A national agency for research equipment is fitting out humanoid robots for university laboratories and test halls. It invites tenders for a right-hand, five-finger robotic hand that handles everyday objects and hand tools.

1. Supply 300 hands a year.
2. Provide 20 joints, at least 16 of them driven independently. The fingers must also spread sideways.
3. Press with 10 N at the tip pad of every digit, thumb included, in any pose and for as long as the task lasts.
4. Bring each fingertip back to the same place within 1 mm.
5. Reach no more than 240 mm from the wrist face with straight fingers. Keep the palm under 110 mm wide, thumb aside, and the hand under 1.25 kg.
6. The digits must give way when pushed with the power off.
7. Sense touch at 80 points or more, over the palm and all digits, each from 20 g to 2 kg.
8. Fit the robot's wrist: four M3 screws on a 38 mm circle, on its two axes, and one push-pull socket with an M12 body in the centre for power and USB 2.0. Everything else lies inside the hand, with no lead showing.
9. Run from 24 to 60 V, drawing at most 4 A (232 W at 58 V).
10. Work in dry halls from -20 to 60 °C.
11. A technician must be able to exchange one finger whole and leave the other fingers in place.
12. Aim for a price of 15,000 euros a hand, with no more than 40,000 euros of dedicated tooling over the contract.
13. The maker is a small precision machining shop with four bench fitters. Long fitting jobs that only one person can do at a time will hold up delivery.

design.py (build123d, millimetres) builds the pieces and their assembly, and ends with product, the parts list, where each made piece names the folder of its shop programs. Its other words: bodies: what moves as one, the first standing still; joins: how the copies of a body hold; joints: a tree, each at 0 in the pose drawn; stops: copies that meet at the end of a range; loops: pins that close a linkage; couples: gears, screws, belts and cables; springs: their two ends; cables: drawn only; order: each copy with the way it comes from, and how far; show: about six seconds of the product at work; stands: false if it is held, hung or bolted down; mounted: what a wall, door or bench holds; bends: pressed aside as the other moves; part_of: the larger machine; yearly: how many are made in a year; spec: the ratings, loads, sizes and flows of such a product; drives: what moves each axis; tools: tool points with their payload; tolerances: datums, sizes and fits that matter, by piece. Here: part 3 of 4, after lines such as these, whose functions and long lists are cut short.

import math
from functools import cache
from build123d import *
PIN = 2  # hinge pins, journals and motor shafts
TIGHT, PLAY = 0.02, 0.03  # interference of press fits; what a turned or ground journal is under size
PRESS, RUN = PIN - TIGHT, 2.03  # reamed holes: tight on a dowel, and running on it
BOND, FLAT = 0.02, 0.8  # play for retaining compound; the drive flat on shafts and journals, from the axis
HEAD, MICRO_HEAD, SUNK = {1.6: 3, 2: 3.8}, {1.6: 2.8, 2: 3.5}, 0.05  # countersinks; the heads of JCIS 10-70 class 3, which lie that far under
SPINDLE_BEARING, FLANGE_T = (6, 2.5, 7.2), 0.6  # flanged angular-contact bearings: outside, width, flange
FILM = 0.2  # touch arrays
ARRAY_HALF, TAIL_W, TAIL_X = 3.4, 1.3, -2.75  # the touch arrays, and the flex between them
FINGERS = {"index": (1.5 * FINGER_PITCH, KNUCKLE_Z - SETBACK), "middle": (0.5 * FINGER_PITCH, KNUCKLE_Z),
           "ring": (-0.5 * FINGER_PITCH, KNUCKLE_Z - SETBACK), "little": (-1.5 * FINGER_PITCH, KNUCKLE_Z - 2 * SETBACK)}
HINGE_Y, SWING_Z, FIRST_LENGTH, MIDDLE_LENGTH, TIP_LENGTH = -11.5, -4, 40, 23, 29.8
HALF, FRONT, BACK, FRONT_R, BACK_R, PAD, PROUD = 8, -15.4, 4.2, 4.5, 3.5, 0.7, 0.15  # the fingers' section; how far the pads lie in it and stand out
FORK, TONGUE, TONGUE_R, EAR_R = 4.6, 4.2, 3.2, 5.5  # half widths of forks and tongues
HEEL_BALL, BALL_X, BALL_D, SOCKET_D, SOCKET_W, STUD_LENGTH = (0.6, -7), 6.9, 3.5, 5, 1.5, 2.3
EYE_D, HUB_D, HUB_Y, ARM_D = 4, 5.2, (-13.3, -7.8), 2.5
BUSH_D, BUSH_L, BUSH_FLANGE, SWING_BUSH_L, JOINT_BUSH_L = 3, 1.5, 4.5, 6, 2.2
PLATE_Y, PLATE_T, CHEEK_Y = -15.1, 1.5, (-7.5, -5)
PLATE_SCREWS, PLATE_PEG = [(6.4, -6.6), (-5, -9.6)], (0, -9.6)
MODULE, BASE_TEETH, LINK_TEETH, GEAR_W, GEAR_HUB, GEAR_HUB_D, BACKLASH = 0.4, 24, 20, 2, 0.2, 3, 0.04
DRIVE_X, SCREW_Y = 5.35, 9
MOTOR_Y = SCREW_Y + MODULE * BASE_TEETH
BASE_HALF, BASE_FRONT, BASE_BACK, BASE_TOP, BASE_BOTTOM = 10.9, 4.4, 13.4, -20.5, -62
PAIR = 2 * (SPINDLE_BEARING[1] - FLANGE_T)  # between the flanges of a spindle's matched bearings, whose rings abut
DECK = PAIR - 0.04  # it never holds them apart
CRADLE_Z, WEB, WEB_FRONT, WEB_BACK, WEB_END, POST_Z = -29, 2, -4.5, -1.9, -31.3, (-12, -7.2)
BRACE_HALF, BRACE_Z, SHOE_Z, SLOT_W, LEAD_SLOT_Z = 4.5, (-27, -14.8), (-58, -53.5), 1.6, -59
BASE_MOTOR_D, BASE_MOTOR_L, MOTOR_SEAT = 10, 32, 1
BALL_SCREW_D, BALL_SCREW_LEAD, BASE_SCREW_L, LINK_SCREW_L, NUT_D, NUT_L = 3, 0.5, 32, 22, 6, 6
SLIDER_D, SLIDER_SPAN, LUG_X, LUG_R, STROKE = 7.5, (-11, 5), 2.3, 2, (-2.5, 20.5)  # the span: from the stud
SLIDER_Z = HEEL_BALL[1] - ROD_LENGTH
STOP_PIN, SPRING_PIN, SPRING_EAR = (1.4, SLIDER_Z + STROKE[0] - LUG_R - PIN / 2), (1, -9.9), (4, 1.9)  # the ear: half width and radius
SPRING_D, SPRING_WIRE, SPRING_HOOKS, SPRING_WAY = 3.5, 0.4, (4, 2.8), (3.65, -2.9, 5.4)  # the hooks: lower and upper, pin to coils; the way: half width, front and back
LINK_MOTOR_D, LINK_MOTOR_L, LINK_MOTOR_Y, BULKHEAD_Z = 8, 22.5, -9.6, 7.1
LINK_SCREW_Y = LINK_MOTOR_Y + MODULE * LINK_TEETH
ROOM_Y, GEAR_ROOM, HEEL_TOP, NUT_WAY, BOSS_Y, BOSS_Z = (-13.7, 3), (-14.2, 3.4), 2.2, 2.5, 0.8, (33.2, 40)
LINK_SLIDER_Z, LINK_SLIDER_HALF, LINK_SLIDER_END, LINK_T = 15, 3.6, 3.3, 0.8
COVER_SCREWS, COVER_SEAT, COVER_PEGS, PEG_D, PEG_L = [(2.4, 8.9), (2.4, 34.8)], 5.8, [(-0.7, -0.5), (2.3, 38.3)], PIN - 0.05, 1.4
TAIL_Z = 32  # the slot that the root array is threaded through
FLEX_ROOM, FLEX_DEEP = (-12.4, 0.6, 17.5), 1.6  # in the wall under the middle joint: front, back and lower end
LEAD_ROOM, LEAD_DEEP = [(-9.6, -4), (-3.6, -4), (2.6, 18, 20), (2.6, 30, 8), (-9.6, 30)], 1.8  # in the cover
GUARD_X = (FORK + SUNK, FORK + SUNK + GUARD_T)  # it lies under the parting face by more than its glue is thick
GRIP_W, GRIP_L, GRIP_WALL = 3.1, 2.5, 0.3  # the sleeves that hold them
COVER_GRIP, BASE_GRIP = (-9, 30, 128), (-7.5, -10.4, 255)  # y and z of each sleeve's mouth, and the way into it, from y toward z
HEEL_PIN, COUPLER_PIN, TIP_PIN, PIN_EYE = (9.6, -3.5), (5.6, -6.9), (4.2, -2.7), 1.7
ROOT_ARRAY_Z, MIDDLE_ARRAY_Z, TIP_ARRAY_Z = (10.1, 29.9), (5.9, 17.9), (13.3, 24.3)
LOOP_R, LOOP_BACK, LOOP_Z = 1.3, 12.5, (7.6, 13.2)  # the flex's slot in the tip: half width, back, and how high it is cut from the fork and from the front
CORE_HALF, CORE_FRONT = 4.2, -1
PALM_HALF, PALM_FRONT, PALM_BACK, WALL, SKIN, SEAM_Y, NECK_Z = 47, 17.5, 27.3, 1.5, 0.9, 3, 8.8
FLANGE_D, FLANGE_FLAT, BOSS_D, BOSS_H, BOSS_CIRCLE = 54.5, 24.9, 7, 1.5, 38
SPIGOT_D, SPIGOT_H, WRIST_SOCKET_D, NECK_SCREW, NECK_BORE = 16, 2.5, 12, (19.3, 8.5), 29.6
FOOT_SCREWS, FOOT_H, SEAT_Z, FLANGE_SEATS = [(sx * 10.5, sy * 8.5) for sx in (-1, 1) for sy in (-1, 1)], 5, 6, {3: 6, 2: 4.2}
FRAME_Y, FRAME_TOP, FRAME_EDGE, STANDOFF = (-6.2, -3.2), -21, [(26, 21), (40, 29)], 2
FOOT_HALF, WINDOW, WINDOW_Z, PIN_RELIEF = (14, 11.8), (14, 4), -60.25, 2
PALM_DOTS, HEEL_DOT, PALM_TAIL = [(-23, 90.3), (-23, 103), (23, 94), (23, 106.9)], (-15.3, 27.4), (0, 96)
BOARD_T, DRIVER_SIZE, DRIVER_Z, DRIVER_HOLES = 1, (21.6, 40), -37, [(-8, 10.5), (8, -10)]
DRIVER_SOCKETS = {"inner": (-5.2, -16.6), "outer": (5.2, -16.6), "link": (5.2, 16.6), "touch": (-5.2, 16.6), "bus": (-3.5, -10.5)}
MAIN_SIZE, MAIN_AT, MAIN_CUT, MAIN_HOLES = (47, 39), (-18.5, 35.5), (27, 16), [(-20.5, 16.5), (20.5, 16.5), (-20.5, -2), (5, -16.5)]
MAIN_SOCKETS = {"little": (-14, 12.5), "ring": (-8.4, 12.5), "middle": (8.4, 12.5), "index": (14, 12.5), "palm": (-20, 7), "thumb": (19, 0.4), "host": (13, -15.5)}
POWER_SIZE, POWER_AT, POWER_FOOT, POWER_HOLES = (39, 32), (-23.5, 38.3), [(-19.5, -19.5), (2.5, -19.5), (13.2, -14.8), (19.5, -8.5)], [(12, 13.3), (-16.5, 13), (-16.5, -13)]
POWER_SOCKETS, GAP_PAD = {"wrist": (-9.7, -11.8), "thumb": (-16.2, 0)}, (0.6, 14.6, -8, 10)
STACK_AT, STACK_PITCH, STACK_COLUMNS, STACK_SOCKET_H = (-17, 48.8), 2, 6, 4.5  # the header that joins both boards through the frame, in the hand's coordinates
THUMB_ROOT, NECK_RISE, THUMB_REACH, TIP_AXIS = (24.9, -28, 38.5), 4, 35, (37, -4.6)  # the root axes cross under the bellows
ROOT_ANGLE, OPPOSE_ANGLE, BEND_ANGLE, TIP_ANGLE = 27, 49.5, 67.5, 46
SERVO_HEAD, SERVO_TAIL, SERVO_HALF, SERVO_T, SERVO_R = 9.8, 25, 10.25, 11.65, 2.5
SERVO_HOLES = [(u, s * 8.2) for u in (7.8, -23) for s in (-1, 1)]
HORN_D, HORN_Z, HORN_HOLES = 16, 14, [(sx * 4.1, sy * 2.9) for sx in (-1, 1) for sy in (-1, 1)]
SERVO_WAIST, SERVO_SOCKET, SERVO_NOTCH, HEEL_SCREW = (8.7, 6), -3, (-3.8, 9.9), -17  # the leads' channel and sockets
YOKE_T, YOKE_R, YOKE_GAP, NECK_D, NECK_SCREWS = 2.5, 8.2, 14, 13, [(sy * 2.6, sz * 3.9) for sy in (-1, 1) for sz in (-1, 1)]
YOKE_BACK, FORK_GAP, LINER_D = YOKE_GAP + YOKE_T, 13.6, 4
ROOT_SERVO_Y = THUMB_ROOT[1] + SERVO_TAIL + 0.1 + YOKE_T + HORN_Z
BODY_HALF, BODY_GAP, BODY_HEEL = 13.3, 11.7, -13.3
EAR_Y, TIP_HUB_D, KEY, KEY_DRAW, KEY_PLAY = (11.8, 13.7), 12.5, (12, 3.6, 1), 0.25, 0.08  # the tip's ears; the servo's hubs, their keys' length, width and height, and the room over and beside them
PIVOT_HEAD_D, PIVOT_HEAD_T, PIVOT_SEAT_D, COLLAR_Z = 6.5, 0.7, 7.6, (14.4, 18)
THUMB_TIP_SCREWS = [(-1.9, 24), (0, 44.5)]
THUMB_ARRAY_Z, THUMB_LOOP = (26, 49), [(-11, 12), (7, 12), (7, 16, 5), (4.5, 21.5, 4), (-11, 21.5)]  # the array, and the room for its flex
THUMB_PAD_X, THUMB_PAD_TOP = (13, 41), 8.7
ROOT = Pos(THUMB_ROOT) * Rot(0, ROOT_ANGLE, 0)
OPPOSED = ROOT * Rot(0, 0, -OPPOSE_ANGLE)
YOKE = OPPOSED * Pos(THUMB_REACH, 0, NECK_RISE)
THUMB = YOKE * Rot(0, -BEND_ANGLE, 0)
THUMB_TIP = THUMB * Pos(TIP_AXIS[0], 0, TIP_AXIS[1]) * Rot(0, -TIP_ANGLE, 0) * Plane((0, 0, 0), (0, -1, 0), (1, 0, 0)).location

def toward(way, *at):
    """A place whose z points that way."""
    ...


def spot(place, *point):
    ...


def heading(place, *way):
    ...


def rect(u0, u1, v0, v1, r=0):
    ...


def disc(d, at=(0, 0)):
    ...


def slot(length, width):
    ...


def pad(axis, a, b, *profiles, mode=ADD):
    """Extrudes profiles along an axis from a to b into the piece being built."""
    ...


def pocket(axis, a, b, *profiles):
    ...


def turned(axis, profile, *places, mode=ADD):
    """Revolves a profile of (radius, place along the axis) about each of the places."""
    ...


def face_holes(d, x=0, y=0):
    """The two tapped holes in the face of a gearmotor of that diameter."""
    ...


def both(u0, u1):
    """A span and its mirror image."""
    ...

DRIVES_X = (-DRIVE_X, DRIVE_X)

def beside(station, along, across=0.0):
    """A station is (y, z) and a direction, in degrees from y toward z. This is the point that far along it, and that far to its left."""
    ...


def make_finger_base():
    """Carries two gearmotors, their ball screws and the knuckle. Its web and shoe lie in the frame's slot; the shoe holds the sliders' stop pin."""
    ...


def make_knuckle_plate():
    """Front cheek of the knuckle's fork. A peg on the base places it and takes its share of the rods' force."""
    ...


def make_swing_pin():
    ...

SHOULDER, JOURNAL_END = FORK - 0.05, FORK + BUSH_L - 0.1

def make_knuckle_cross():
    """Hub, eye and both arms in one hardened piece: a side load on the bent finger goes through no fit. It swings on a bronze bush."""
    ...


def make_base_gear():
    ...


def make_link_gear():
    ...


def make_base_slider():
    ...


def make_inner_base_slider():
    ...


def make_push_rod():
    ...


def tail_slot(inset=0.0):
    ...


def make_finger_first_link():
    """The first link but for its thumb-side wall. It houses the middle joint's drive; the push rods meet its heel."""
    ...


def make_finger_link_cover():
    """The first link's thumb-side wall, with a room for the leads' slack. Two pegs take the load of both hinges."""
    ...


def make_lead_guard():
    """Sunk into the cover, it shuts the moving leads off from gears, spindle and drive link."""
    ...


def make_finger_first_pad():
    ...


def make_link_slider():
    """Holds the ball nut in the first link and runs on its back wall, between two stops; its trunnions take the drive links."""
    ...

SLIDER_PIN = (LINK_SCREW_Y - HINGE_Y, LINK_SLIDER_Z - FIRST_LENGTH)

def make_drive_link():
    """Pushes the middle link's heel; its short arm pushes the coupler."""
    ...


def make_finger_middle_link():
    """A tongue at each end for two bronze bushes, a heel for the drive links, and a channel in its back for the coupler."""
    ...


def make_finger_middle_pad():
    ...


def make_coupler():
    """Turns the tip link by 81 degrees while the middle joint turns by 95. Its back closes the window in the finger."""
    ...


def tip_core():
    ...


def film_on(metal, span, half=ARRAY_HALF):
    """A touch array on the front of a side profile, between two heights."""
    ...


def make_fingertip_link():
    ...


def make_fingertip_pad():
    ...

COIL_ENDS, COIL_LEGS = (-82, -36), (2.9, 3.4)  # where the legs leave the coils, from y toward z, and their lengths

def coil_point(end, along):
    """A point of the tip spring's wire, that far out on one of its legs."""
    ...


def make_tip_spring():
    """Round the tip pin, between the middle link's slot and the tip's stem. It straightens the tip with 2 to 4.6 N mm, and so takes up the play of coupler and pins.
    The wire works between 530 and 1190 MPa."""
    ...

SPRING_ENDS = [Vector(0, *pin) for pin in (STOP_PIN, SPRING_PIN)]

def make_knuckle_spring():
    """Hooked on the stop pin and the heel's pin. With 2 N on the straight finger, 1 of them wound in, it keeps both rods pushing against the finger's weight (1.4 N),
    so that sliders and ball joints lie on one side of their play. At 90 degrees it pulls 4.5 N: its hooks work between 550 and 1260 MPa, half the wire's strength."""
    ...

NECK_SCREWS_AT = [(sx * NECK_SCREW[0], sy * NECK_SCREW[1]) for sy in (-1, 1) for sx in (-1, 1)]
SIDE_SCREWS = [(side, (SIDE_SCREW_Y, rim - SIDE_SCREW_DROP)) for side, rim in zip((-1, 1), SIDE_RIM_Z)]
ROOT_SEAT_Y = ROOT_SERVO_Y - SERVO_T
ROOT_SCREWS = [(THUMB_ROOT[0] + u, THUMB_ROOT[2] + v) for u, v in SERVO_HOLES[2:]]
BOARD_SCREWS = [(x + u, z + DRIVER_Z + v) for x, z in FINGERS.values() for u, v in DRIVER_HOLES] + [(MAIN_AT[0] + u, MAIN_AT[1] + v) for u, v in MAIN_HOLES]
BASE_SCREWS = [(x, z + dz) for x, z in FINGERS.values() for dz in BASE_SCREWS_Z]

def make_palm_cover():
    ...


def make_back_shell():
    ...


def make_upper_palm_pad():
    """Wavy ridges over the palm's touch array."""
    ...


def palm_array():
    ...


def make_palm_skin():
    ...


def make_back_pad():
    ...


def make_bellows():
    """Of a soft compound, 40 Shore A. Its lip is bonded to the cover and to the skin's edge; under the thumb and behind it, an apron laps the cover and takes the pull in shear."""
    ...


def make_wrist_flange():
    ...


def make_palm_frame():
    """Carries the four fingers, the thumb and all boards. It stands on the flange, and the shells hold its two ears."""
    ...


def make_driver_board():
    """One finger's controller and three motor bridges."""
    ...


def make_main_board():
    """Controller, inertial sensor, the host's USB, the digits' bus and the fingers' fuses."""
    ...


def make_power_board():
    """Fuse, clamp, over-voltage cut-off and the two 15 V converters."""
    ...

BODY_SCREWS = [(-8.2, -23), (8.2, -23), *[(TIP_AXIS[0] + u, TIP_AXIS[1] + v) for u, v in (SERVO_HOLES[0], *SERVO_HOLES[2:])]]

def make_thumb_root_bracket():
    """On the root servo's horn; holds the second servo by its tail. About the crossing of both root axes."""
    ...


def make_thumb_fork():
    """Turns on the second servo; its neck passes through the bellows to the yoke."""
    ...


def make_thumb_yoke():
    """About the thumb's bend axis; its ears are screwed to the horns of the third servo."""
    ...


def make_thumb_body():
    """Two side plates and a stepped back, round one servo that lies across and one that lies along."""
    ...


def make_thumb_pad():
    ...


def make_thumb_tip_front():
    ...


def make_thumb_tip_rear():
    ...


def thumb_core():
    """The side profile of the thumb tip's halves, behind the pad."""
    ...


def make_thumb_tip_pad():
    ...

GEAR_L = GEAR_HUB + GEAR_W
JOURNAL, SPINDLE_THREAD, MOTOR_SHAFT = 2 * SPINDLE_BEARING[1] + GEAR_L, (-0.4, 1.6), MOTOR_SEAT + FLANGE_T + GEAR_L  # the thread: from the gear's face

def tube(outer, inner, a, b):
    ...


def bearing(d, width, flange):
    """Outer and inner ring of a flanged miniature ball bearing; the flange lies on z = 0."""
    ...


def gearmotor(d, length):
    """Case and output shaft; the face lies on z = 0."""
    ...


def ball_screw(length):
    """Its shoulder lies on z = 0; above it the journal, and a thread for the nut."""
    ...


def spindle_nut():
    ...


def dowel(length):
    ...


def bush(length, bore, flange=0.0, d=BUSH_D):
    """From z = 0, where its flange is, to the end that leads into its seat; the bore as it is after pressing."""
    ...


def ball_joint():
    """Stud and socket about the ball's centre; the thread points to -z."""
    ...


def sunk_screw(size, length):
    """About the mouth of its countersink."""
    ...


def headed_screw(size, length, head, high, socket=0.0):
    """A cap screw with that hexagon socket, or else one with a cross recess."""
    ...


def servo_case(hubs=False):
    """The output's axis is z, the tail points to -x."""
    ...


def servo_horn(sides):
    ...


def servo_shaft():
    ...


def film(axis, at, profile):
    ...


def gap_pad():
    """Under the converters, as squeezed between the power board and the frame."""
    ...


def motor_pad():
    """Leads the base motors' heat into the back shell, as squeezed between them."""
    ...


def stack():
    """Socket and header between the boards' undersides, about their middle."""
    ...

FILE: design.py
def tail_sleeve():
    """Lines the slot of the touch arrays' tails."""
    with BuildPart() as sleeve:
        pad("y", FRONT + PAD, ROOM_Y[0], tail_slot() - tail_slot(0.25))
    return sleeve.part


def lead_sleeve():
    """Bonded to both leads and into its groove, it takes their pull."""
    with BuildPart() as sleeve:
        pad("z", 0, GRIP_L, slot(GRIP_W, LEAD_DEEP) - slot(GRIP_W - 2 * GRIP_WALL, LEAD_DEEP - 2 * GRIP_WALL))
    return sleeve.part


def wrist_socket():
    top = NECK_Z + SPIGOT_H
    with BuildPart() as socket:
        turned("z", [(0, 6), (4.2, 6), (4.2, BOSS_H), (WRIST_SOCKET_D / 2, BOSS_H), (WRIST_SOCKET_D / 2, top), (7.4, top), (7.4, top + 2), (0, top + 2)])
        pocket("z", top, top + 2, *[rect(-8, 8, *span) for span in both(6.5, 8)])
        pad("z", BOSS_H + 1, 6, *[disc(0.8, (2.6 * math.cos(k * math.pi / 4), 2.6 * math.sin(k * math.pi / 4))) for k in range(8)], rect(3.4, 4.3, -0.6, 0.6))
    return socket.part


# ---------------------------------------------------------------- places
def in_fingers(piece, *places):
    return [knuckle * place * piece for knuckle in KNUCKLES for place in places or [Pos()]]


X, Y, Z, SIDES = Vector(1, 0, 0), Vector(0, 1, 0), Vector(0, 0, 1), (-1, 1)
KNUCKLES = [Pos(x, 0, z) for x, z in FINGERS.values()]
MIDDLE = Pos(0, HINGE_Y, FIRST_LENGTH)
TIP = MIDDLE * Pos(0, 0, MIDDLE_LENGTH)
OVER = Rot(0, 180, 0)
SPINDLE_BEARINGS = [toward(Z * s, x, y, top - PAIR * (s < 0)) for x, y, top in (*[(x, SCREW_Y, BASE_TOP) for x in DRIVES_X], (0, LINK_SCREW_Y, BULKHEAD_Z + DECK)) for s in SIDES]
GRIPS = [Pos(floor + LEAD_DEEP / 2, y, z) * Rot(way - 90, 0, 0) * Rot(0, 0, 90) for floor, (y, z, way) in ((FORK, COVER_GRIP), (BRACE_HALF, BASE_GRIP))]
JOINT_BUSHES = [joint * toward(-X * s, s * SHOULDER, 0, 0) for joint in (MIDDLE, TIP) for s in SIDES]
SPRING_WAY_UP = (SPRING_ENDS[1] - SPRING_ENDS[0]).normalized()
SWING_BUSH_Y = (sum(HUB_Y) + SWING_BUSH_L) / 2
BASE_SPINDLES, LINK_SPINDLE = [Pos(x, SCREW_Y, BASE_TOP - PAIR - FLANGE_T) for x in DRIVES_X], Pos(0, LINK_SCREW_Y, BULKHEAD_Z + DECK + FLANGE_T) * OVER
BALLS = [toward(X * s, s * BALL_X, HEEL_BALL[0], z) for s in SIDES for z in (SLIDER_Z, HEEL_BALL[1])]
BASE_GEARS = [Pos(x, y, BASE_TOP + FLANGE_T) * Rot(0, 0, turn) for x in DRIVES_X for y, turn in ((SCREW_Y, 0), (MOTOR_Y, 180 / BASE_TEETH))]
LINK_GEARS = [LINK_SPINDLE * Pos(0, 0, JOURNAL - GEAR_L), Pos(0, LINK_MOTOR_Y, BULKHEAD_Z - FLANGE_T) * OVER * Rot(0, 0, 180 / LINK_TEETH)]
BASE_MOTORS = [Pos(x, MOTOR_Y, BASE_TOP - MOTOR_SEAT) for x in DRIVES_X]
LINK_MOTOR = Pos(0, LINK_MOTOR_Y, BULKHEAD_Z + MOTOR_SEAT) * OVER
MOTOR_SCREWS = [motor * Pos(*p, MOTOR_SEAT) for motor, d in (*[(m, BASE_MOTOR_D) for m in BASE_MOTORS], (LINK_MOTOR, LINK_MOTOR_D)) for p in face_holes(d)]
LINK_SLIDER = Pos(0, LINK_SCREW_Y, LINK_SLIDER_Z)
ROOT_SERVO = Pos(THUMB_ROOT[0], ROOT_SERVO_Y, THUMB_ROOT[2]) * Rot(90, 0, 0)
SERVOS = [ROOT * Rot(0, 0, -90), THUMB * Rot(0, -90, 0) * Rot(90, 0, 0)]
TIP_SERVO = THUMB * Pos(TIP_AXIS[0], 0, TIP_AXIS[1]) * Rot(90, 0, 0)
BOARD_Y = FRAME_Y[0] - STANDOFF
DRIVER = Pos(0, BOARD_Y, DRIVER_Z) * Rot(90, 0, 0)
MAIN = Pos(MAIN_AT[0], BOARD_Y, MAIN_AT[1]) * Rot(90, 0, 0)
POWER = Pos(POWER_AT[0], FRAME_Y[1] + STANDOFF, POWER_AT[1]) * Rot(0, 0, 180) * Rot(90, 0, 0)
SUNK_4 = [*[ROOT * toward(-Y, u, SERVO_TAIL + 0.1, v) for u, v in HORN_HOLES],
          *[OPPOSED * toward(Z * s, u, v, s * (HORN_Z + YOKE_T)) for s in SIDES for u, v in HORN_HOLES],
          *[YOKE * toward(Y * s, u, s * (HORN_Z + YOKE_T), v) for s in SIDES for u, v in HORN_HOLES]]
SUNK_5 = [*[ROOT * toward(Z * s, v, -u, s * (HORN_Z - 0.2)) for s in SIDES for u, v in SERVO_HOLES[2:]],
          *[THUMB * toward(Y * s, u, s * BODY_HALF, v) for s in SIDES for u, v in BODY_SCREWS], *[toward(-Y, x, ROOT_SEAT_Y - 2, z) for x, z in ROOT_SCREWS]]
SUNK_6 = [*[YOKE * toward(X, -YOKE_GAP, y, z) for y, z in NECK_SCREWS], THUMB * toward(-X, BODY_HEEL, 0, HEEL_SCREW)]

if __name__ == "__main__":
    stack_socket, stack_header = stack()
    spindle_outer, spindle_inner = bearing(*SPINDLE_BEARING)
    base_motor, base_shaft = gearmotor(BASE_MOTOR_D, BASE_MOTOR_L)
    link_motor, link_shaft = gearmotor(LINK_MOTOR_D, LINK_MOTOR_L)
    stud, socket = ball_joint()
    nut, case = tube(NUT_D, BALL_SCREW_D + 0.04, -NUT_L / 2, NUT_L / 2), servo_case()
    horn, small_screw = servo_horn(SIDES), sunk_screw(1.6, 5)
    side_screw, base_screw, screw_4, screw_5, screw_6 = (sunk_screw(2, length) for length in (2.5, 4, 4.5, 5, 6))
    pan_screw, neck_screw, foot_screw, pivot_screw = headed_screw(2, 5, 4, 1.6), headed_screw(2, 6, 3.8, 2, 1.5), headed_screw(3, 8, 5.5, 3, 2.5), headed_screw(2.5, 5, PIVOT_HEAD_D, PIVOT_HEAD_T)
    assembly = Compound(children=[
        Pos() * make_wrist_flange(),  # Wrist flange-1
        Pos() * wrist_socket(),  # Wrist socket-1
        Pos() * make_palm_frame(),  # Palm frame-1
        Pos() * make_back_shell(),  # Back shell-1
        Pos() * make_palm_cover(),  # Palm cover-1
        Pos() * make_back_pad(),  # Back pad-1
        Pos() * make_upper_palm_pad(),  # Upper palm pad-1
        Pos() * make_palm_skin(),  # Palm skin-1
        Pos() * make_bellows(),  # Bellows-1
        Pos() * film("y", -PALM_FRONT, palm_array()),  # Palm touch array-1
        MAIN * make_main_board(),  # Main board-1
        POWER * make_power_board(),  # Power board-1
        POWER * gap_pad(),  # Gap pad-1
        Pos() * motor_pad(),  # Motor pad-1
        Pos(STACK_AT[0], 0, STACK_AT[1]) * stack_socket,  # Stacking socket-1
        Pos(STACK_AT[0], 0, STACK_AT[1]) * stack_header,  # Stacking header-1
        *in_fingers(make_driver_board(), DRIVER),  # Driver board
        *[toward(-Y, x, BOARD_Y - BOARD_T, z) * pan_screw for x, z in BOARD_SCREWS],  # Board screw
        *[POWER * Pos(u, v, BOARD_T) * pan_screw for u, v in POWER_HOLES],  # Board screw
        *[toward(-Z, x, y, SEAT_Z) * foot_screw for x, y in FOOT_SCREWS],  # Foot screw
        *[toward(-Z, x, y, SEAT_Z) * neck_screw for x, y in NECK_SCREWS_AT],  # Cap screw
        *[THUMB_TIP * toward(X, 3.5, y, z) * neck_screw for y, z in THUMB_TIP_SCREWS],  # Cap screw
        *[toward(X * s, s * PALM_HALF, y, z) * side_screw for s, (y, z) in SIDE_SCREWS],  # Side screw
        *[place * screw_4 for place in SUNK_4],  # Horn screw
        *[place * screw_5 for place in SUNK_5],  # Servo screw
        *[place * screw_6 for place in SUNK_6],  # Module screw
        *[toward(-Y, x, FRAME_Y[0], z) * base_screw for x, z in BASE_SCREWS],  # Base screw
        *in_fingers(make_finger_base()),  # Finger base
        *in_fingers(base_motor, *BASE_MOTORS),  # Base motor
        *in_fingers(base_shaft, *[place * Rot(0, 0, 180 / BASE_TEETH) for place in BASE_MOTORS]),  # Base motor shaft
        *in_fingers(make_base_gear(), *BASE_GEARS),  # Base gear
        *in_fingers(sunk_screw(1.6, 3), *MOTOR_SCREWS),  # Motor screw
        *in_fingers(ball_screw(BASE_SCREW_L), *BASE_SPINDLES),  # Base spindle
        *in_fingers(spindle_nut(), *[place * Pos(0, 0, JOURNAL) for place in (*BASE_SPINDLES, LINK_SPINDLE)]),  # Spindle nut
        *in_fingers(nut, *[Pos(x, SCREW_Y, SLIDER_Z) for x in DRIVES_X]),  # Base ball nut
        *in_fingers(make_inner_base_slider(), Pos(-DRIVE_X, SCREW_Y, SLIDER_Z)),  # Inner base slider
        *in_fingers(make_base_slider(), Pos(DRIVE_X, SCREW_Y, SLIDER_Z)),  # Base slider
        *in_fingers(dowel(9), toward(X, -4.5, *STOP_PIN)),  # Stop pin
        *in_fingers(dowel(8), toward(X, -4, *SPRING_PIN)),  # Spring pin
        *in_fingers(make_knuckle_spring(), toward(SPRING_WAY_UP, *SPRING_ENDS[0] + SPRING_WAY_UP * SPRING_HOOKS[0])),  # Knuckle spring
        *in_fingers(make_push_rod(), *[Pos(s * BALL_X, *HEEL_BALL) for s in SIDES]),  # Push rod
        *in_fingers(stud, *BALLS),  # Ball stud
        *in_fingers(socket, *BALLS),  # Ball socket
        *in_fingers(spindle_outer, *SPINDLE_BEARINGS),  # Spindle bearing outer ring
        *in_fingers(spindle_inner, *SPINDLE_BEARINGS),  # Spindle bearing inner ring
        *in_fingers(bush(JOINT_BUSH_L, RUN, SHOULDER - TONGUE), *JOINT_BUSHES),  # Joint bush
        *in_fingers(make_tip_spring(), TIP),  # Tip spring
        *in_fingers(bush(SWING_BUSH_L, PIN, SWING_BUSH_Y - HUB_Y[1], BUSH_D + TIGHT), toward(-Y, 0, SWING_BUSH_Y, SWING_Z)),  # Swing bush
        *in_fingers(make_knuckle_plate()),  # Knuckle plate
        *in_fingers(make_swing_pin(), toward(-Y, 0, PLATE_Y, SWING_Z)),  # Swing pin
        *in_fingers(make_knuckle_cross()),  # Knuckle cross
        *in_fingers(bush(BUSH_L, PIN), *[toward(X * s, s * FORK, HINGE_Y, 0) for s in SIDES]),  # Knuckle bush
        *in_fingers(small_screw, *[toward(-Y, x, PLATE_Y, z) for x, z in PLATE_SCREWS]),  # Plate screw
        *in_fingers(headed_screw(1.6, 4, 3, 1.6, 1.5), *[toward(X, COVER_SEAT, y, z) for y, z in COVER_SCREWS]),  # Cover screw
        *in_fingers(make_finger_first_link()),  # Finger first link
        *in_fingers(make_finger_link_cover()),  # Finger link cover
        *in_fingers(make_lead_guard()),  # Lead guard
        *in_fingers(lead_sleeve(), *GRIPS),  # Lead sleeve
        *in_fingers(make_finger_first_pad()),  # Finger first pad
        *in_fingers(film("y", FRONT + PAD, rect(-ARRAY_HALF, ARRAY_HALF, *ROOT_ARRAY_Z))),  # Root touch array
        *in_fingers(tail_sleeve()),  # Tail sleeve
        *in_fingers(link_motor, LINK_MOTOR),  # Link motor
        *in_fingers(link_shaft, LINK_MOTOR * Rot(0, 0, 180 / LINK_TEETH)),  # Link motor shaft
        *in_fingers(make_link_gear(), *LINK_GEARS),  # Link gear
        *in_fingers(ball_screw(LINK_SCREW_L), LINK_SPINDLE),  # Link spindle
        *in_fingers(nut, LINK_SLIDER * Pos(0, 0, NUT_L / 2 - LINK_SLIDER_END)),  # Link ball nut
        *in_fingers(make_link_slider(), LINK_SLIDER),  # Link slider
        *in_fingers(make_drive_link(), *[MIDDLE * Pos(s * (FORK - 0.1 - LINK_T / 2), 0, 0) for s in SIDES]),  # Drive link
        *in_fingers(dowel(9), *[MIDDLE * toward(X, -4.5, *pin) for pin in (HEEL_PIN, COUPLER_PIN)]),  # Link pin
        *in_fingers(dowel(7), TIP * toward(X, -3.5, *TIP_PIN)),  # Coupler pin
        *in_fingers(dowel(12), MIDDLE * toward(X, -6, 0, 0)),  # Middle pin
        *in_fingers(dowel(14), TIP * toward(X, -6.2, 0, 0)),  # Tip pin
        *in_fingers(make_finger_middle_link(), MIDDLE),  # Finger middle link
        *in_fingers(make_finger_middle_pad(), MIDDLE),  # Finger middle pad
        *in_fingers(make_coupler(), MIDDLE),  # Coupler
        *in_fingers(make_fingertip_link(), TIP),  # Fingertip link
        *in_fingers(make_fingertip_pad(), TIP),  # Fingertip pad
        *in_fingers(film("y", -TONGUE_R, rect(-ARRAY_HALF, ARRAY_HALF, *MIDDLE_ARRAY_Z)), MIDDLE),  # Touch array
        *in_fingers(film_on(tip_core(), TIP_ARRAY_Z), TIP),  # Tip touch array
        THUMB_TIP * film_on(thumb_core(), THUMB_ARRAY_Z),  # Thumb tip touch array-1
        ROOT_SERVO * case,  # Root servo-1
        ROOT_SERVO * Rot(0, 0, -ROOT_ANGLE) * servo_horn((1,)),  # Root servo horn-1
        ROOT * make_thumb_root_bracket(),  # Thumb root bracket-1
        *[place * case for place in SERVOS],  # Thumb servo

        *[place * horn for place in (OPPOSED, YOKE * Rot(90, 0, 0))],  # Thumb servo horn
        OPPOSED * make_thumb_fork(),  # Thumb fork-1
        YOKE * make_thumb_yoke(),  # Thumb yoke-1
        YOKE * toward(-X, -YOKE_GAP, 0, 0) * tube(LINER_D - 2 * BOND, LINER_D - 0.6, 0, THUMB_REACH - YOKE_GAP - FORK_GAP),  # Cable bush-1
        THUMB * make_thumb_body(),  # Thumb body-1
        THUMB * make_thumb_pad(),  # Thumb pad-1
        THUMB * film("z", TIP_AXIS[1] + SERVO_HALF + FILM, rect(THUMB_PAD_X[0] + 4.1, THUMB_PAD_X[1] - 4.1, -6.9, 6.9)),  # Thumb touch array-1
        TIP_SERVO * servo_case(hubs=True),  # Tip servo-1
        TIP_SERVO * Rot(0, 0, TIP_ANGLE) * servo_shaft(),  # Tip servo shaft-1
        THUMB_TIP * make_thumb_tip_front(),  # Thumb tip front-1
        THUMB_TIP * make_thumb_tip_rear(),  # Thumb tip rear-1
        THUMB_TIP * make_thumb_tip_pad(),  # Thumb tip pad-1
        *[THUMB_TIP * toward(X * s, s * (EAR_Y[1] - PIVOT_HEAD_T), 0, 0) * pivot_screw for s in SIDES],  # Pivot screw
    ])


# ---------------------------------------------------------------- the product
PER_FINGER = {"Base motor": 2, "Base motor shaft": 2, "Base gear": 4, "Base spindle": 2, "Base ball nut": 2, "Push rod": 2, "Ball stud": 4, "Ball socket": 4,
              "Spindle bearing outer ring": 6, "Spindle bearing inner ring": 6, "Joint bush": 4, "Knuckle bush": 2, "Motor screw": 6, "Spindle nut": 3,
              "Plate screw": 2, "Cover screw": 2, "Link gear": 2, "Drive link": 2, "Link pin": 2, "Lead sleeve": 2}
bodies, joins, joints, stops, loops, couples, springs, drives, tools, order, cables = {"palm": []}, [], [], [], [], [], [], [], [], [], []


def copies(name, first, last):
    return [f"{name}-{k}" for k in range(first, last + 1)]


def put(what, way=None, travel=15):
    what = [what] if isinstance(what, str) else list(what)
    return {"put": what, "from": list(way), "travel": travel} if way is not None else {"put": what}


def group(name, *steps):
    order.append({"group": name, "steps": list(steps)})
    return "@" + name


def hinge(name, on, moves, at, axis, span=None):
    joints.append({"name": name, "type": "hinge", "on": on, "moves": moves, "at": list(at), "axis": list(axis), **({"range": list(span)} if span else {})})


def lead(d, finish, *runs):
    """A cable along runs (body, place, points): a point is (x, y, z), or that and the cable's direction there."""
    through = [[body, spot(place, *p[:3]), *([heading(place, *p[3:])] if p[3:] else [])] for body, place, points in runs for p in points]
    cables.append({"d": d, "finish": finish, "through": through})


def lane(x, *stations, across=0.0):
    """Points of a cable that runs through stations in one plane, or that far to their left."""
    return [(x, *beside(station, 0, across), 0, *beside((0, 0, station[2]), 1)) for station in stations]


def plug(board, at, high, way):
    """The end of a lead in a board's upright socket; way: 1 if the lead starts there, -1 if it ends there."""
    return "palm", board, [(*at, BOARD_T + high, 0, 0, way)]


WIRE, FLEX, SMALL_PLUG, POWER_PLUG, SIDE_PLUG, TAIL = "black rubber", "#b9822d plastic", 4.3, 9.5, 1.5, 0.05
# The leads are bundles of loose, fine-stranded cores in thin PFA: AWG 32 is 0.4 thick, AWG 28 is 0.54. Every core in a JST SH plug is one of these two.
BASE_LEAD, LINK_LEAD, TOUCH_LEAD, FINGER_LEAD = 1.4, 1.2, 1, 1.8  # two of AWG 28 for the winding and four of 32; six of 32; four of 32; eight of 28, three to a pole
THUMB_LEAD, NECK_LEAD, TIP_LEAD = 2.2, 1.7, 0.9  # each a bus pair and, to a pole: one of AWG 22; three of AWG 28; one of AWG 24, lying flat
LEAD_BOW = [(-3.1, 26.1, -28), (1.3, 19.5, -90), (-2.8, 10, -127), (-6.9, 0, -90)]  # in the cover, with the finger straight


def finger(number, name, knuckle):
    """Bodies, joints, drives, leads and order of assembly of one finger."""
    c = lambda piece, k=0: f"{piece}-{number * PER_FINGER.get(piece, 1) + k + 1}"
    n = lambda word: f"{name} {word}"
    outer, inner = (lambda *ks, ring=ring: [c(f"Spindle bearing {ring} ring", k) for k in ks] for ring in ("outer", "inner"))
    motor_screws = lambda k: [c("Motor screw", 2 * k), c("Motor screw", 2 * k + 1)]
    base, cross, first, cover, middle, tip = map(c, ("Finger base", "Knuckle cross", "Finger first link", "Finger link cover", "Finger middle link", "Fingertip link"))
    middle_at, tip_at = knuckle * MIDDLE, knuckle * TIP

    def screw_drive(word, on, spindle_at, motor_at, stroke, shaft, spindle, ball_nut, slider, wheel, pinion, k, housing, carried=()):
        """Gearmotor, spur pair, ball screw and slider. The spindle's nut, at 0.1 N m, clamps gear and both inner rings solidly on the shoulder with 310 N.
        None of that goes through the balls: the matched pair has its preload ground in, and its outer rings are bonded as they lie."""
        rings = 2 * k, 2 * k + 1
        bodies.update({n(f"{word} slider"): [slider, ball_nut, *carried], n(f"{word} spindle"): [spindle, wheel, c("Spindle nut", k), *inner(*rings)], n(f"{word} motor"): [shaft, pinion]})
        joints.append({"name": n(f"{word} slide"), "type": "slide", "on": on, "moves": n(f"{word} slider"), "at": spot(knuckle, *spindle_at), "axis": list(Z), "range": list(stroke)})
        hinge(n(f"{word} spindle"), on, n(f"{word} spindle"), spot(knuckle, *spindle_at), Z)
        hinge(n(f"{word} motor"), on, n(f"{word} motor"), spot(knuckle, *motor_at), Z)
        couples.append({"follows": n(f"{word} spindle"), "drive": n(f"{word} slide"), "ratio": -360 / BALL_SCREW_LEAD, "between": [spindle, ball_nut], "unit": True})
        couples.append({"follows": n(f"{word} motor"), "drive": n(f"{word} spindle"), "ratio": -1, "between": [pinion, wheel]})
        joins.extend([[ball_nut, slider, "glue"], [pinion, shaft, "glue"], *[[ring, housing, "glue"] for ring in outer(*rings)]])
        return group(n(f"{word} screw"), put([spindle, ball_nut]), put(slider, Z, 45))

    links, pins = ([c(piece, k) for k in (0, 1)] for piece in ("Drive link", "Link pin"))
    bushes = [c("Joint bush", k) for k in range(4)]
    bodies[n("cross")] = [cross, c("Swing bush")]
    bodies[n("first link")] = [first, cover, c("Finger first pad"), c("Root touch array"), c("Tail sleeve"), c("Link motor"), *motor_screws(2), c("Middle pin"), c("Knuckle bush"), c("Knuckle bush", 1),
                               c("Cover screw"), c("Cover screw", 1), c("Ball stud", 1), c("Ball stud", 3), c("Spring pin"), c("Lead guard"), c("Lead sleeve"), *outer(4, 5)]
    bodies[n("middle link")] = [middle, c("Finger middle pad"), c("Touch array"), *bushes, c("Tip spring")]
    bodies[n("tip link")] = [tip, c("Fingertip pad"), c("Tip touch array"), c("Tip pin")]
    bodies[n("drive links")], bodies[n("coupler")] = [*links, *pins], [c("Coupler"), c("Coupler pin")]
    # The full swing holds for straight fingers that swing together or spread: one alone meets its neighbour at about 5 degrees. The controller keeps them apart,
    # and narrows the swing as the knuckle bends, to 15 degrees at 45 and 5 at 90
    # The knuckle works from 0 to 90 degrees, and leans back past 0 only to find its zero.
    hinge(n("swing"), "palm", n("cross"), spot(knuckle, 0, HINGE_Y, SWING_Z), Y, (-22, 22))
    hinge(n("knuckle"), n("cross"), n("first link"), spot(knuckle, 0, HINGE_Y, 0), X, (-12.6, 90))
    hinge(n("middle"), n("first link"), n("middle link"), middle_at.position, X, (0, 95))
    hinge(n("tip"), n("middle link"), n("tip link"), tip_at.position, X, (0, 81))
    springs.extend([{"copy": c("Knuckle spring"), "from": ["palm", spot(knuckle, *SPRING_ENDS[0])], "to": [n("first link"), spot(knuckle, *SPRING_ENDS[1])]},
                    {"copy": c("Tip spring"), "from": [n("middle link"), spot(tip_at, *coil_point(0, COIL_LEGS[0]))], "to": [n("tip link"), spot(tip_at, *coil_point(1, COIL_LEGS[1]))]}])

    screws, rods = [], []
    for k, (word, side, slider) in enumerate((("inner", -1, c("Inner base slider")), ("outer", 1, c("Base slider")))):
        x, rod, (low, high) = side * DRIVE_X, c("Push rod", k), ([c("Ball stud", j), c("Ball socket", j)] for j in (2 * k, 2 * k + 1))
        screws.append(screw_drive(word, "palm", (x, SCREW_Y, SLIDER_Z), (x, MOTOR_Y, BASE_TOP), STROKE, *[c(p, k) for p in ("Base motor shaft", "Base spindle", "Base ball nut")], slider,
                                  c("Base gear", 2 * k), c("Base gear", 2 * k + 1), k, base, [low[0]]))
        stops.append({"joint": n(f"{word} slide"), "at": STROKE[0], "between": [slider, c("Stop pin")]})
        bodies[n(f"{word} rod")] = [rod, low[1], high[1]]
        joints.append({"name": n(f"{word} rod"), "type": "ball", "on": n(f"{word} slider"), "moves": n(f"{word} rod"), "at": spot(knuckle, side * BALL_X, HEEL_BALL[0], SLIDER_Z), "axis": list(Z),
                       "range": {"tilt": [-8.7, 8.7], "lean": [-6.8, 2.6], "turn": [-2, 2]}})
        loops.append({"between": [n(f"{word} rod"), n("first link")], "type": "ball", "at": spot(knuckle, side * BALL_X, *HEEL_BALL), "axis": list(X)})
        joins.extend([[low[1], rod, "glue"], [high[1], rod, "glue"]])
        rods.append(group(n(f"{word} push rod"), put(rod), put(low, X), put(high, X)))
    screw = screw_drive("link", n("first link"), (0, LINK_SCREW_Y, LINK_SLIDER_Z), (0, LINK_MOTOR_Y, BULKHEAD_Z), (0, 14.65), *map(c, ("Link motor shaft", "Link spindle", "Link ball nut", "Link slider")),
                        c("Link gear"), c("Link gear", 1), 2, first)
    hinge(n("drive links"), n("link slider"), n("drive links"), spot(middle_at, 0, *SLIDER_PIN), X, (-2, 19))
    hinge(n("coupler"), n("drive links"), n("coupler"), spot(middle_at, 0, *COUPLER_PIN), X, (0, 80))
    loops.append({"between": [n("drive links"), n("middle link")], "at": spot(middle_at, 0, *HEEL_PIN), "axis": list(X)})
    loops.append({"between": [n("coupler"), n("tip link")], "at": spot(tip_at, 0, *TIP_PIN), "axis": list(X)})
    joins.extend([*[[piece, middle, "press"] for piece in bushes], *[[pin, link, "press"] for pin in pins for link in links], [c("Swing bush"), cross, "press"],
                  [c("Swing pin"), c("Knuckle plate"), "press"], [c("Knuckle bush"), first, "press"], [c("Knuckle bush", 1), cover, "press"], [c("Stop pin"), base, "press"], [c("Spring pin"), first, "glue"],
                  [c("Middle pin"), first, "press"], [c("Tip pin"), tip, "press"], [c("Coupler pin"), c("Coupler"), "glue"],
                  [c("Lead guard"), cover, "glue"], [c("Lead sleeve"), cover, "glue"], [c("Lead sleeve", 1), base, "glue"],
                  [c("Root touch array"), first, "glue"], [c("Tail sleeve"), first, "glue"], [c("Touch array"), middle, "glue"], [c("Tip touch array"), tip, "glue"],
                  [c("Finger first pad"), first, "glue"], [c("Finger middle pad"), middle, "glue"], [c("Fingertip pad"), tip, "glue"]])

    # Base: 1.5 mN m x 5 x 0.9 on a lead of 0.5, less an eighth for spur pair and screw and a seventh for the slider's drag, give 63 N a rod. The rods' lever is 12.1 on the
    # straight finger and 8.4 at 90 degrees, where the spring takes 3 N of each rod. Link: 0.7 mN m x 16 x 0.8, less a quarter, give 85 N on a lever of 9.6 that falls to 6 at 95 degrees.
    # At the start all sliders run back at low current, the base's two onto their stop pin and the link's onto its bearing's flange, and the rotors' encoders count from there.
    # Both base motors share both axes, and each is listed once. The ratings hold for the knuckle at 90 degrees and the straight middle joint, which gives 0.5 N m at 95
    drives.extend([{"joint": n("swing"), "by": [c("Base motor"), c("Base motor shaft")], "rated": 0.87, "peak": 1.7, "speed": 440, "with": n("knuckle")},
                   {"joint": n("knuckle"), "by": [c("Base motor", 1), c("Base motor shaft", 1)], "rated": 0.96, "peak": 2, "speed": 245, "with": n("swing")},
                   {"joint": n("middle"), "by": [c("Link motor"), c("Link motor shaft")], "rated": 0.8, "peak": 1.6, "speed": 120}])
    tools.append({"on": c("Fingertip pad"), "at": spot(tip_at, 0, -2, 22), "payload_kg": 1.0})  # 10 N at each tip; five digits hold 4.5 kg

    board, mouth, face = knuckle * DRIVER, DRIVER_SIZE[1] / 2, FRONT + PAD - FILM / 2
    for word, x, z in zip(("inner", "outer"), DRIVES_X, (LEAD_SLOT_Z - 0.7, LEAD_SLOT_Z - 2.1)):
        u = DRIVER_SOCKETS[word][0]
        lead(BASE_LEAD, WIRE, ("palm", knuckle, [(x, MOTOR_Y, BASE_TOP - MOTOR_SEAT - BASE_MOTOR_L, 0, 0, -1), (x / 3, MOTOR_Y - 1, z + 0.6, -x, -4, -2), *[(0, y, z, 0, -1, 0) for y in (BASE_BACK, BASE_FRONT)],
                                                  (u * 0.85, FRAME_Y[0], WINDOW_Z, u, -14, 0)]), ("palm", board, [(u, -mouth, BOARD_T + SIDE_PLUG, 0, 1, 0)]))

    def through_knuckle(d, start, side, front, down_x, word):
        """From the cover's sleeve in a bow behind the guard, past the cover's round to the base's sleeve, and on in a service loop before the board.
        Between the sleeves 48 mm are free: the bow gives and takes the 8 that bend and swing ask. Its loose cores bend to R 5.5 at the least, 14 of their diameters."""
        x, (u, _), (y, z, way) = FORK + LEAD_DEEP / 2, DRIVER_SOCKETS[word], COVER_GRIP
        top, low, up_x, socket_y = DRIVER_Z + mouth, DRIVER_Z + mouth - 5.8, -0.9, BOARD_Y - BOARD_T - SIDE_PLUG
        bow = lane(x + SUNK, (*beside(COVER_GRIP, GRIP_L), way - 180), (y, z, way - 180), across=side) + lane((GUARD_X[1] + FORK + LEAD_DEEP) / 2, *LEAD_BOW, across=side)
        held = lane(BRACE_HALF + LEAD_DEEP / 2, BASE_GRIP, (*beside(BASE_GRIP, GRIP_L), BASE_GRIP[2]), across=side)
        loop = [((x + down_x) / 2, (held[-1][1] + front) / 2, POST_Z[0] - 3.5 - side / 2, down_x - x, front - held[-1][1], -2), *[(down_x, front, z, 0, 0, -1) for z in (top - 2, low)],
                ((down_x + up_x) / 2, front, low - (down_x - up_x) / 2, -1, 0, 0), *[(up_x, front, z, 0, 0, 1) for z in (low, top)],
                ((up_x + u) / 2, (front + socket_y) / 2, top + math.hypot(u - up_x, socket_y - front) / 2, u - up_x, socket_y - front, 0), (u, socket_y, top, 0, 0, -1)]
        lead(d, WIRE, (n("first link"), knuckle, [*start, *bow]), ("palm", knuckle, [*held, *loop]))

    motor_end = BULKHEAD_Z + MOTOR_SEAT + LINK_MOTOR_L
    through_knuckle(LINK_LEAD, [(-1, LINK_MOTOR_Y - 1, motor_end, 0, -0.2, 1), (2.7, LINK_MOTOR_Y - 1.8, motor_end + 3.7, 1, 0, 0)], 0.6, -13.9, 8, "link")
    through_knuckle(TOUCH_LEAD, [(-0.5, ROOM_Y[0] + 0.6, TAIL_Z, 1, 0, 0.5), (3.3, ROOM_Y[0] + 1.8, TAIL_Z + 1.1, 1, 0.3, -0.1)], -0.65, -15.1, 5.3, "touch")
    # The flex is bonded wherever it lies on a link, and free across each joint: for 18.5 mm from the tongue to the back of the tip's slot, and for 44 mm in a U that rolls
    # in the first link's wall. Over the joints' whole ranges neither span bends tighter than R 5.3, over 100 times its thickness.
    on_tongue, on_arch = ([(*beside((0, 0, a), r), a + turn) for a in angles] for r, turn, angles in ((TONGUE_R + TAIL, 90, (130, 155, 180)), (EAR_R + 0.25, -90, (112, 65, 22))))
    under, roof, wall_x, (front, back, _) = -TONGUE_R - TAIL, LOOP_Z[1] - 0.4, -FORK - FLEX_DEEP / 2, FLEX_ROOM
    lead(TAIL, FLEX, (n("tip link"), tip_at, lane(TAIL_X, (CORE_FRONT - FILM / 2, TIP_ARRAY_Z[0], -90), (CORE_FRONT + 0.4, roof, 0), (LOOP_BACK - 1.3, roof, 0), (LOOP_BACK - TAIL, roof - 1.3, -90),
                                                  (9.85, 6.7, -144))),
         (n("middle link"), tip_at, lane(TAIL_X, *on_tongue, (under, MIDDLE_ARRAY_Z[1] - MIDDLE_LENGTH, -90))))
    lead(TAIL, FLEX, (n("middle link"), middle_at, [(-ARRAY_HALF, under, MIDDLE_ARRAY_Z[0] + 1.5, -1, 0, 0), *lane(wall_x, (-2.8, 5.6, -90), (-2.6, 5, -10), *on_arch)]),
         (n("first link"), knuckle, [*lane(wall_x, (back - TAIL, 27, -90), ((front + back) / 2, 18.7, 180), (front + TAIL, 28, 90), (front + TAIL, TAIL_Z, 90)),
                                     (-4, front, TAIL_Z + 1.5, 1, 0, 0), *lane(TAIL_X, (front - 0.3, TAIL_Z + 0.7, -100), (ROOM_Y[0] - 0.4, TAIL_Z, 180), (face, TAIL_Z - 0.7, -90), (face, ROOT_ARRAY_Z[1], -90))]))
    start, end, r = Vector(spot(board, *DRIVER_SOCKETS["bus"], 0)), Vector(spot(MAIN, *MAIN_SOCKETS[name], 0)), 3 * FINGER_LEAD
    way, high = (end - start).normalized(), BOARD_Y - BOARD_T - SMALL_PLUG - r
    turns = [(start.X + way.X * r, high, start.Z + way.Z * r, *way), (end.X - way.X * r, high, end.Z - way.Z * r, *way)]
    if start.X > THUMB_ROOT[0]:  # round the thumb's root
        turns = [(start.X - 5.2, high, start.Z - 1.6, -1, 0, -0.3), (end.X + 1.9, high, end.Z + 5, -0.4, 0, -1)]
    lead(FINGER_LEAD, WIRE, plug(board, DRIVER_SOCKETS["bus"], SMALL_PLUG, 1), ("palm", Pos(), turns), plug(MAIN, MAIN_SOCKETS[name], SMALL_PLUG, -1))

    rings = lambda k: [*outer(k), *inner(k)]
    ending = group(n("tip"), put(tip), put(c("Coupler"), -Z), put(c("Coupler pin"), X))
    chain = group(n("linkage"), put(middle), *[put(piece, X * (k % 2 * 2 - 1)) for k, piece in enumerate(bushes)], put(c("Tip spring"), Z), put(ending, Y, 30), put(c("Tip pin"), X, 20),
                  put(c("Touch array"), -Y), put(c("Tip touch array"), -Y), put(c("Finger middle pad"), -Y, 20), put(c("Fingertip pad"), -Y),
                  put(pins, X), put(links[0], -X), put(screw, X), put(links[1], X))
    knuckle_cross = group(n("knuckle cross"), put(cross), put(c("Swing bush"), Y))
    lid = group(n("cover"), put(cover), put(c("Knuckle bush", 1), -X), put(c("Lead guard"), -X), put(c("Lead sleeve"), -X))
    cheek = group(n("cheek"), put(c("Knuckle plate")), put(c("Swing pin"), -Y))
    digit = group(n("digit"), put(first), put(c("Knuckle bush"), X), put(c("Tail sleeve"), -Y), *[{"put": rings(k), "path": [[0, 0, 2.2 * s], [15, 0, 0]]} for k, s in zip((4, 5), SIDES)],
                  put([c("Link motor"), c("Link motor shaft")], Z, 55), put(motor_screws(2), -Z), put(c("Link gear"), X), put(c("Link gear", 1), -Z),
                  {"put": [chain], "path": [[0, 0, 12], [25, 0, 0]]}, put(c("Spindle nut", 2), -Z), put(c("Spring pin"), X), put(c("Middle pin"), X), put(c("Root touch array"), -Y),
                  put(knuckle_cross, X), put(lid, X), put([c("Cover screw"), c("Cover screw", 1)], X), put(c("Finger first pad"), -Y, 20))
    return group(n("finger"), put(base), *[put(rings(k), Z * (k % 2 * 2 - 1), 45) for k in range(4)], *[put(s, -Z, 50) for s in screws], put(c("Stop pin"), X),
                 *[put([c("Base motor", k), c("Base motor shaft", k)], -Z, 45) for k in (0, 1)], put([*motor_screws(0), *motor_screws(1)], Z),
                 *[put(c("Base gear", k), Z) for k in range(4)], put([c("Spindle nut"), c("Spindle nut", 1)], Z), put(c("Knuckle spring"), Z, 55),
                 put(digit, Z, 20), put(cheek, -Y), put([c("Plate screw"), c("Plate screw", 1)], -Y), put(c("Lead sleeve", 1), X), put(rods[0], -X), put(rods[1], X))


modules = [finger(number, name, knuckle) for number, (name, knuckle) in enumerate(zip(FINGERS, KNUCKLES))]

bodies["thumb root"] = ["Root servo horn-1", "Thumb root bracket-1", "Thumb servo-1", *copies("Horn screw", 1, 4), *copies("Servo screw", 1, 4)]
bodies["thumb yoke"] = ["Thumb servo horn-1", "Thumb servo horn-2", "Thumb fork-1", "Thumb yoke-1", "Cable bush-1", *copies("Horn screw", 5, 20), *copies("Module screw", 1, 4)]
bodies["thumb body"] = ["Thumb body-1", "Thumb servo-2", "Tip servo-1", "Thumb pad-1", "Thumb touch array-1", *copies("Servo screw", 5, 14), "Module screw-5"]
bodies["thumb tip"] = ["Tip servo shaft-1", "Thumb tip front-1", "Thumb tip rear-1", "Thumb tip pad-1", "Thumb tip touch array-1", *copies("Pivot screw", 1, 2), *copies("Cap screw", 5, 6)]
hinge("thumb root", "palm", "thumb root", THUMB_ROOT, Y, (-33.5 - ROOT_ANGLE, 39 - ROOT_ANGLE))
hinge("thumb opposition", "thumb root", "thumb yoke", THUMB_ROOT, heading(ROOT, 0, 0, -1), (-OPPOSE_ANGLE, 100 - OPPOSE_ANGLE))
hinge("thumb bend", "thumb yoke", "thumb body", THUMB.position, heading(THUMB, 0, -1, 0), (-BEND_ANGLE, 110 - BEND_ANGLE))
hinge("thumb tip", "thumb body", "thumb tip", THUMB_TIP.position, heading(THUMB, 0, -1, 0), (-TIP_ANGLE, 92 - TIP_ANGLE))
# The straight thumb holds 7 N without limit of time, and more as it bends.
drives += [{"joint": joint, "by": by, "rated": 0.86, "peak": 1.5, "speed": 630} for joint, by in (
    ("thumb root", ["Root servo-1", "Root servo horn-1"]), ("thumb opposition", ["Thumb servo-1", "Thumb servo horn-1"]), ("thumb bend", ["Thumb servo-2", "Thumb servo horn-2"]))]
drives.append({"joint": "thumb tip", "by": ["Tip servo-1", "Tip servo shaft-1"], "rated": 0.49, "peak": 0.76, "speed": 1300})
tools.append({"on": "Thumb tip pad-1", "at": spot(THUMB_TIP, 0, -11, 47), "payload_kg": 1.0})
joins += [["Cable bush-1", "Thumb fork-1", "glue"], *[["Tip servo shaft-1", half, "glue"] for half in ("Thumb tip front-1", "Thumb tip rear-1")],
          ["Thumb tip touch array-1", "Thumb tip rear-1", "glue"], ["Thumb tip touch array-1", "Thumb tip front-1", "glue"],
          ["Stacking socket-1", "Main board-1", "solder"], ["Stacking header-1", "Power board-1", "solder"], ["Motor pad-1", "Back shell-1", "glue"],
          ["Thumb touch array-1", "Tip servo-1", "glue"], ["Thumb pad-1", "Tip servo-1", "glue"], ["Thumb tip pad-1", "Thumb tip front-1", "glue"], ["Thumb tip pad-1", "Thumb tip rear-1", "glue"],
          ["Gap pad-1", "Palm frame-1", "glue"], ["Back pad-1", "Back shell-1", "glue"], ["Bellows-1", "Palm skin-1", "glue"],
          *[[piece, "Palm cover-1", "glue"] for piece in ("Palm touch array-1", "Upper palm pad-1", "Palm skin-1", "Bellows-1")]]

on_main, on_power = (lambda name, high, board=board, sockets=sockets: Vector(spot(board, *sockets[name], BOARD_T + high)) for board, sockets in ((MAIN, MAIN_SOCKETS), (POWER, POWER_SOCKETS)))
socket_top, p = NECK_Z + SPIGOT_H + 2, on_power("wrist", POWER_PLUG)
lead(2.2, WIRE, ("palm", Pos(), [(-1, 2.5, socket_top, 0, 0, 1), (-5, 9, 20, -0.6, 1, 0.2), (p.X + 3.5, p.Y + 7, p.Z - 5, -0.5, 0, 1)]), plug(POWER, POWER_SOCKETS["wrist"], POWER_PLUG, -1))
p = on_main("host", SMALL_PLUG)
lead(1.4, WIRE, ("palm", Pos(), [(2.5, 2, socket_top, 0, 0, 1), (3.4, -2.6, 18.8, 0.4, -1, 0), (6, -9, 18.6, 0.2, -1, 0), (p.X + 6, p.Y - 5, p.Z - 0.8, -1, 0, 0.1)]), plug(MAIN, MAIN_SOCKETS["host"], SMALL_PLUG, -1))
p = on_main("palm", SMALL_PLUG)
lead(TOUCH_LEAD, WIRE, ("palm", Pos(), [(PALM_TAIL[0], -PALM_FRONT, PALM_TAIL[1] + 1, 0, 1, -0.4), (PALM_TAIL[0], -15, PALM_TAIL[1] - 3.5, 0, 0, -1), (-2, -15, 85, -0.5, 0, -1), (-22, -21, 66, -1, -0.1, -1),
                                        (p.X + 2, p.Y - 3.5, p.Z + 3.2, -0.6, 0.2, -1)]), plug(MAIN, MAIN_SOCKETS["palm"], SMALL_PLUG, -1))
p, notch = on_power("thumb", SMALL_PLUG), Vector(spot(ROOT_SERVO, -SERVO_TAIL, SERVO_NOTCH[0], -SERVO_NOTCH[1]))
lead(FINGER_LEAD, WIRE, plug(POWER, POWER_SOCKETS["thumb"], SMALL_PLUG, 1), ("palm", Pos(), [(p.X, notch.Y - 8, p.Z, 0, 1, 0), (*notch, 1, 0, 0)]))


def round_head(turn, neck):
    """The neck lead in the channel round a servo's head: from its socket along one wall, in a U at the angle turn, and back along the other wall to the angle neck.
    The U rolls half as far as the joint turns, and so gives and takes the 17 or 18 mm that the joint asks."""
    r, lane = SERVO_WAIST[0] + NECK_LEAD / 2 + 0.1, SERVO_WAIST[1] - NECK_LEAD / 2 - 0.05
    bend = [(turn - math.degrees(lane / r) * math.sin(t), -lane * math.cos(t), -math.cos(t), math.sin(t)) for t in (k * math.pi / 4 for k in range(5))]
    way = [*[(a, -lane, -1, 0) for a in range(90, turn + 15, -30)], *bend, (neck, lane, 1, 0)]
    return [(SERVO_SOCKET, r, -lane, 1, 0, 0), *[(r * math.cos(a), r * math.sin(a), z, -u * math.sin(a), u * math.cos(a), v) for a, z, u, v in ((math.radians(a), *rest) for a, *rest in way)]]


def in_socket(d, side, high, way):
    return SERVO_SOCKET, side * (SERVO_WAIST[0] + d / 2 + 0.1), high, way, 0, 0


def backward(points):
    return [(*p[:3], *(-v for v in p[3:])) for p in points[::-1]]


p = on_main("thumb", POWER_PLUG)  # an arch of 35 mm, whose feet the root joint moves from 17 to 19 apart
lead(THUMB_LEAD, WIRE, plug(MAIN, MAIN_SOCKETS["thumb"], POWER_PLUG, 1), ("palm", Pos(), [(p.X + 0.8, -26, p.Z + 0.2, 0.25, -1, 0.1), (8.3, -33, 39, 1, 0, 0.35)]),
     ("thumb root", SERVOS[0], [in_socket(THUMB_LEAD, -1, -2, -1)]))
lead(NECK_LEAD, WIRE, ("thumb root", SERVOS[0], round_head(-10, 12)), ("thumb yoke", OPPOSED, [(x, 0, NECK_RISE, 1, 0, 0) for x in (FORK_GAP + 0.6, THUMB_REACH - YOKE_GAP - 0.6)]),
     ("thumb body", SERVOS[1], backward(round_head(-36, -22))))
gap_x, notch = (SERVO_HALF + TIP_AXIS[0] - SERVO_TAIL) / 2, spot(THUMB.inverse() * TIP_SERVO, -SERVO_TAIL, SERVO_NOTCH[0], -SERVO_NOTCH[1])
lead(TIP_LEAD, WIRE, ("thumb body", SERVOS[1], [in_socket(TIP_LEAD, -1, 2, 1)]), ("thumb body", THUMB, [(gap_x - 0.2, 2.5, 2, 0, 1, 0), (gap_x, 7.5, -2.5, 0, 0.4, -1), (notch[0] - 0.3, *notch[1:], 0.3, 0.3, -1)]))
# Both arrays of the thumb share the plug in the tip servo's second socket. The tip's flex is free for 27.5 mm, in a U that rolls between the servo's head and the roof of its room, at R 5 or more.
film_y, array_end, roof, waist = SERVO_HALF + FILM / 2, THUMB_PAD_X[1] - 4.1 - TIP_AXIS[0], THUMB_LOOP[-1][1] - TAIL, SERVO_WAIST[0] + 0.1
lead(TAIL, FLEX, ("thumb tip", THUMB_TIP, lane(0, (-9.25, THUMB_ARRAY_Z[0], -96), (-9.65, roof + 1, -100), (-10.05, roof + 0.1, -90), (-9.8, roof - 0.1, 0), (-8, roof, 0), (1.3, 19.4, -46))),
     ("thumb body", TIP_SERVO, [(x, y, 0, -1, 0, 0) for x, y in ((8.1, 7.5), (0, waist), (SERVO_SOCKET, waist))]))
lead(TAIL, FLEX, ("thumb body", TIP_SERVO, [(array_end, film_y, 4, 1, 0, 0), (array_end + 0.6, film_y - 0.6, 4, 0, -1, 0), *[(x, film_y - 1.2, 4, -1, 0, 0) for x in (array_end, SERVO_SOCKET)]]))

up, out, near, inside = heading(ROOT, 0, 0, 1), heading(OPPOSED, 1, 0, 0), Vector(heading(THUMB, 0, -1, 0)), heading(THUMB, 0, 0, 1)
thumb_root = group("thumb root", put(["Root servo-1", "Root servo horn-1"]), put("Thumb root bracket-1", -Y), put(copies("Horn screw", 1, 4), -Y), put(["Thumb servo-1", "Thumb servo horn-1"], -Y),
                   put(copies("Servo screw", 1, 2), -Vector(up)), put(copies("Servo screw", 3, 4), up), put("Thumb fork-1", out, 30), put("Cable bush-1", out),
                   put(copies("Horn screw", 5, 8), -Vector(up)), put(copies("Horn screw", 9, 12), up))
thumb = group("thumb", put("Thumb body-1"), put(["Thumb servo-2", "Thumb servo horn-2"], inside, 40), put(["Tip servo-1", "Tip servo shaft-1"], inside, 30),
              put(copies("Servo screw", 5, 9), near), put(copies("Servo screw", 10, 14), -near), put("Module screw-5", heading(THUMB, -1, 0, 0)), put("Thumb touch array-1", inside), put("Thumb pad-1", inside),
              put("Thumb tip rear-1", -near), put("Thumb tip front-1", near), put(copies("Cap screw", 5, 6), near), put("Pivot screw-1", -near), put("Pivot screw-2", near),
              put("Thumb tip touch array-1", heading(THUMB_TIP, 0, -1, 0)), put("Thumb tip pad-1", heading(THUMB_TIP, 0, -1, 1)))
back = group("back", put("Back shell-1"), put("Back pad-1", Y), put("Motor pad-1", -Y))
main = group("main board", put("Main board-1"), put("Stacking socket-1", Y))

power = group("power board", put("Power board-1"), put("Stacking header-1", -Y))
front = group("front", put("Palm cover-1"), put("Palm touch array-1", -Y), put("Upper palm pad-1", -Y, 20), put("Palm skin-1", -Y, 40))
# Every screw and nut gets thread lock; ball screws, sliders, gears and bushes are greased. Pins and plain bushes are pressed flush, or to depth under a stepped punch.
# The knuckle spring goes down its way with the open lower hook behind the stop pin, and is drawn forward and up onto it; the upper hook is lifted onto the heel's pin with the finger bent.
# The knuckle's leads get their sleeves, are drawn through behind the guard, and then get their plugs.
# A finger's touch strip is threaded through its two slots, and its U laid into the wall, before it is glued. The neck lead is drawn through the fork on the bench, gets its plugs, and is plugged into the second servo
# while the palm is open. Bellows and yoke go over its free plug, which meets the third servo outside. The palm array's lead is plugged before the cover is closed.
# Service, with the hand off the arm: the back shell comes off by four screws and frees the power board. The thumb unplugs at its yoke, and the cover follows that;
# then each finger is exchanged whole, by its board and two screws.
order += [put("Wrist flange-1"), put("Wrist socket-1", Z), put("Palm frame-1", Z), put(copies("Foot screw", 1, 4), -Z),
          put(thumb_root, X, 60), put(copies("Servo screw", 15, 16), -Y),
          *[put(module, Z, 70) for module in modules], put(copies("Base screw", 1, 8), -Y), put(main, -Y, 50), put(copies("Driver board", 1, 4), -Y, 50), put(copies("Board screw", 1, 12), -Y),
          put("Gap pad-1", Y, 40), put(power, Y, 40), put(copies("Board screw", 13, 15), Y), put(back, Y, 40), {"put": [front], "path": [[0, -15.5, 0], [2.5, 0, 0], [0, -50, 0]]},
          put(copies("Cap screw", 1, 4), -Z), put("Side screw-1", -X), put("Side screw-2", X), put("Bellows-1", out, 45),
          put("Thumb yoke-1", out), put(copies("Module screw", 1, 4), out), put(thumb, out, 40), put(copies("Horn screw", 13, 16), near), put(copies("Horn screw", 17, 20), -near)]
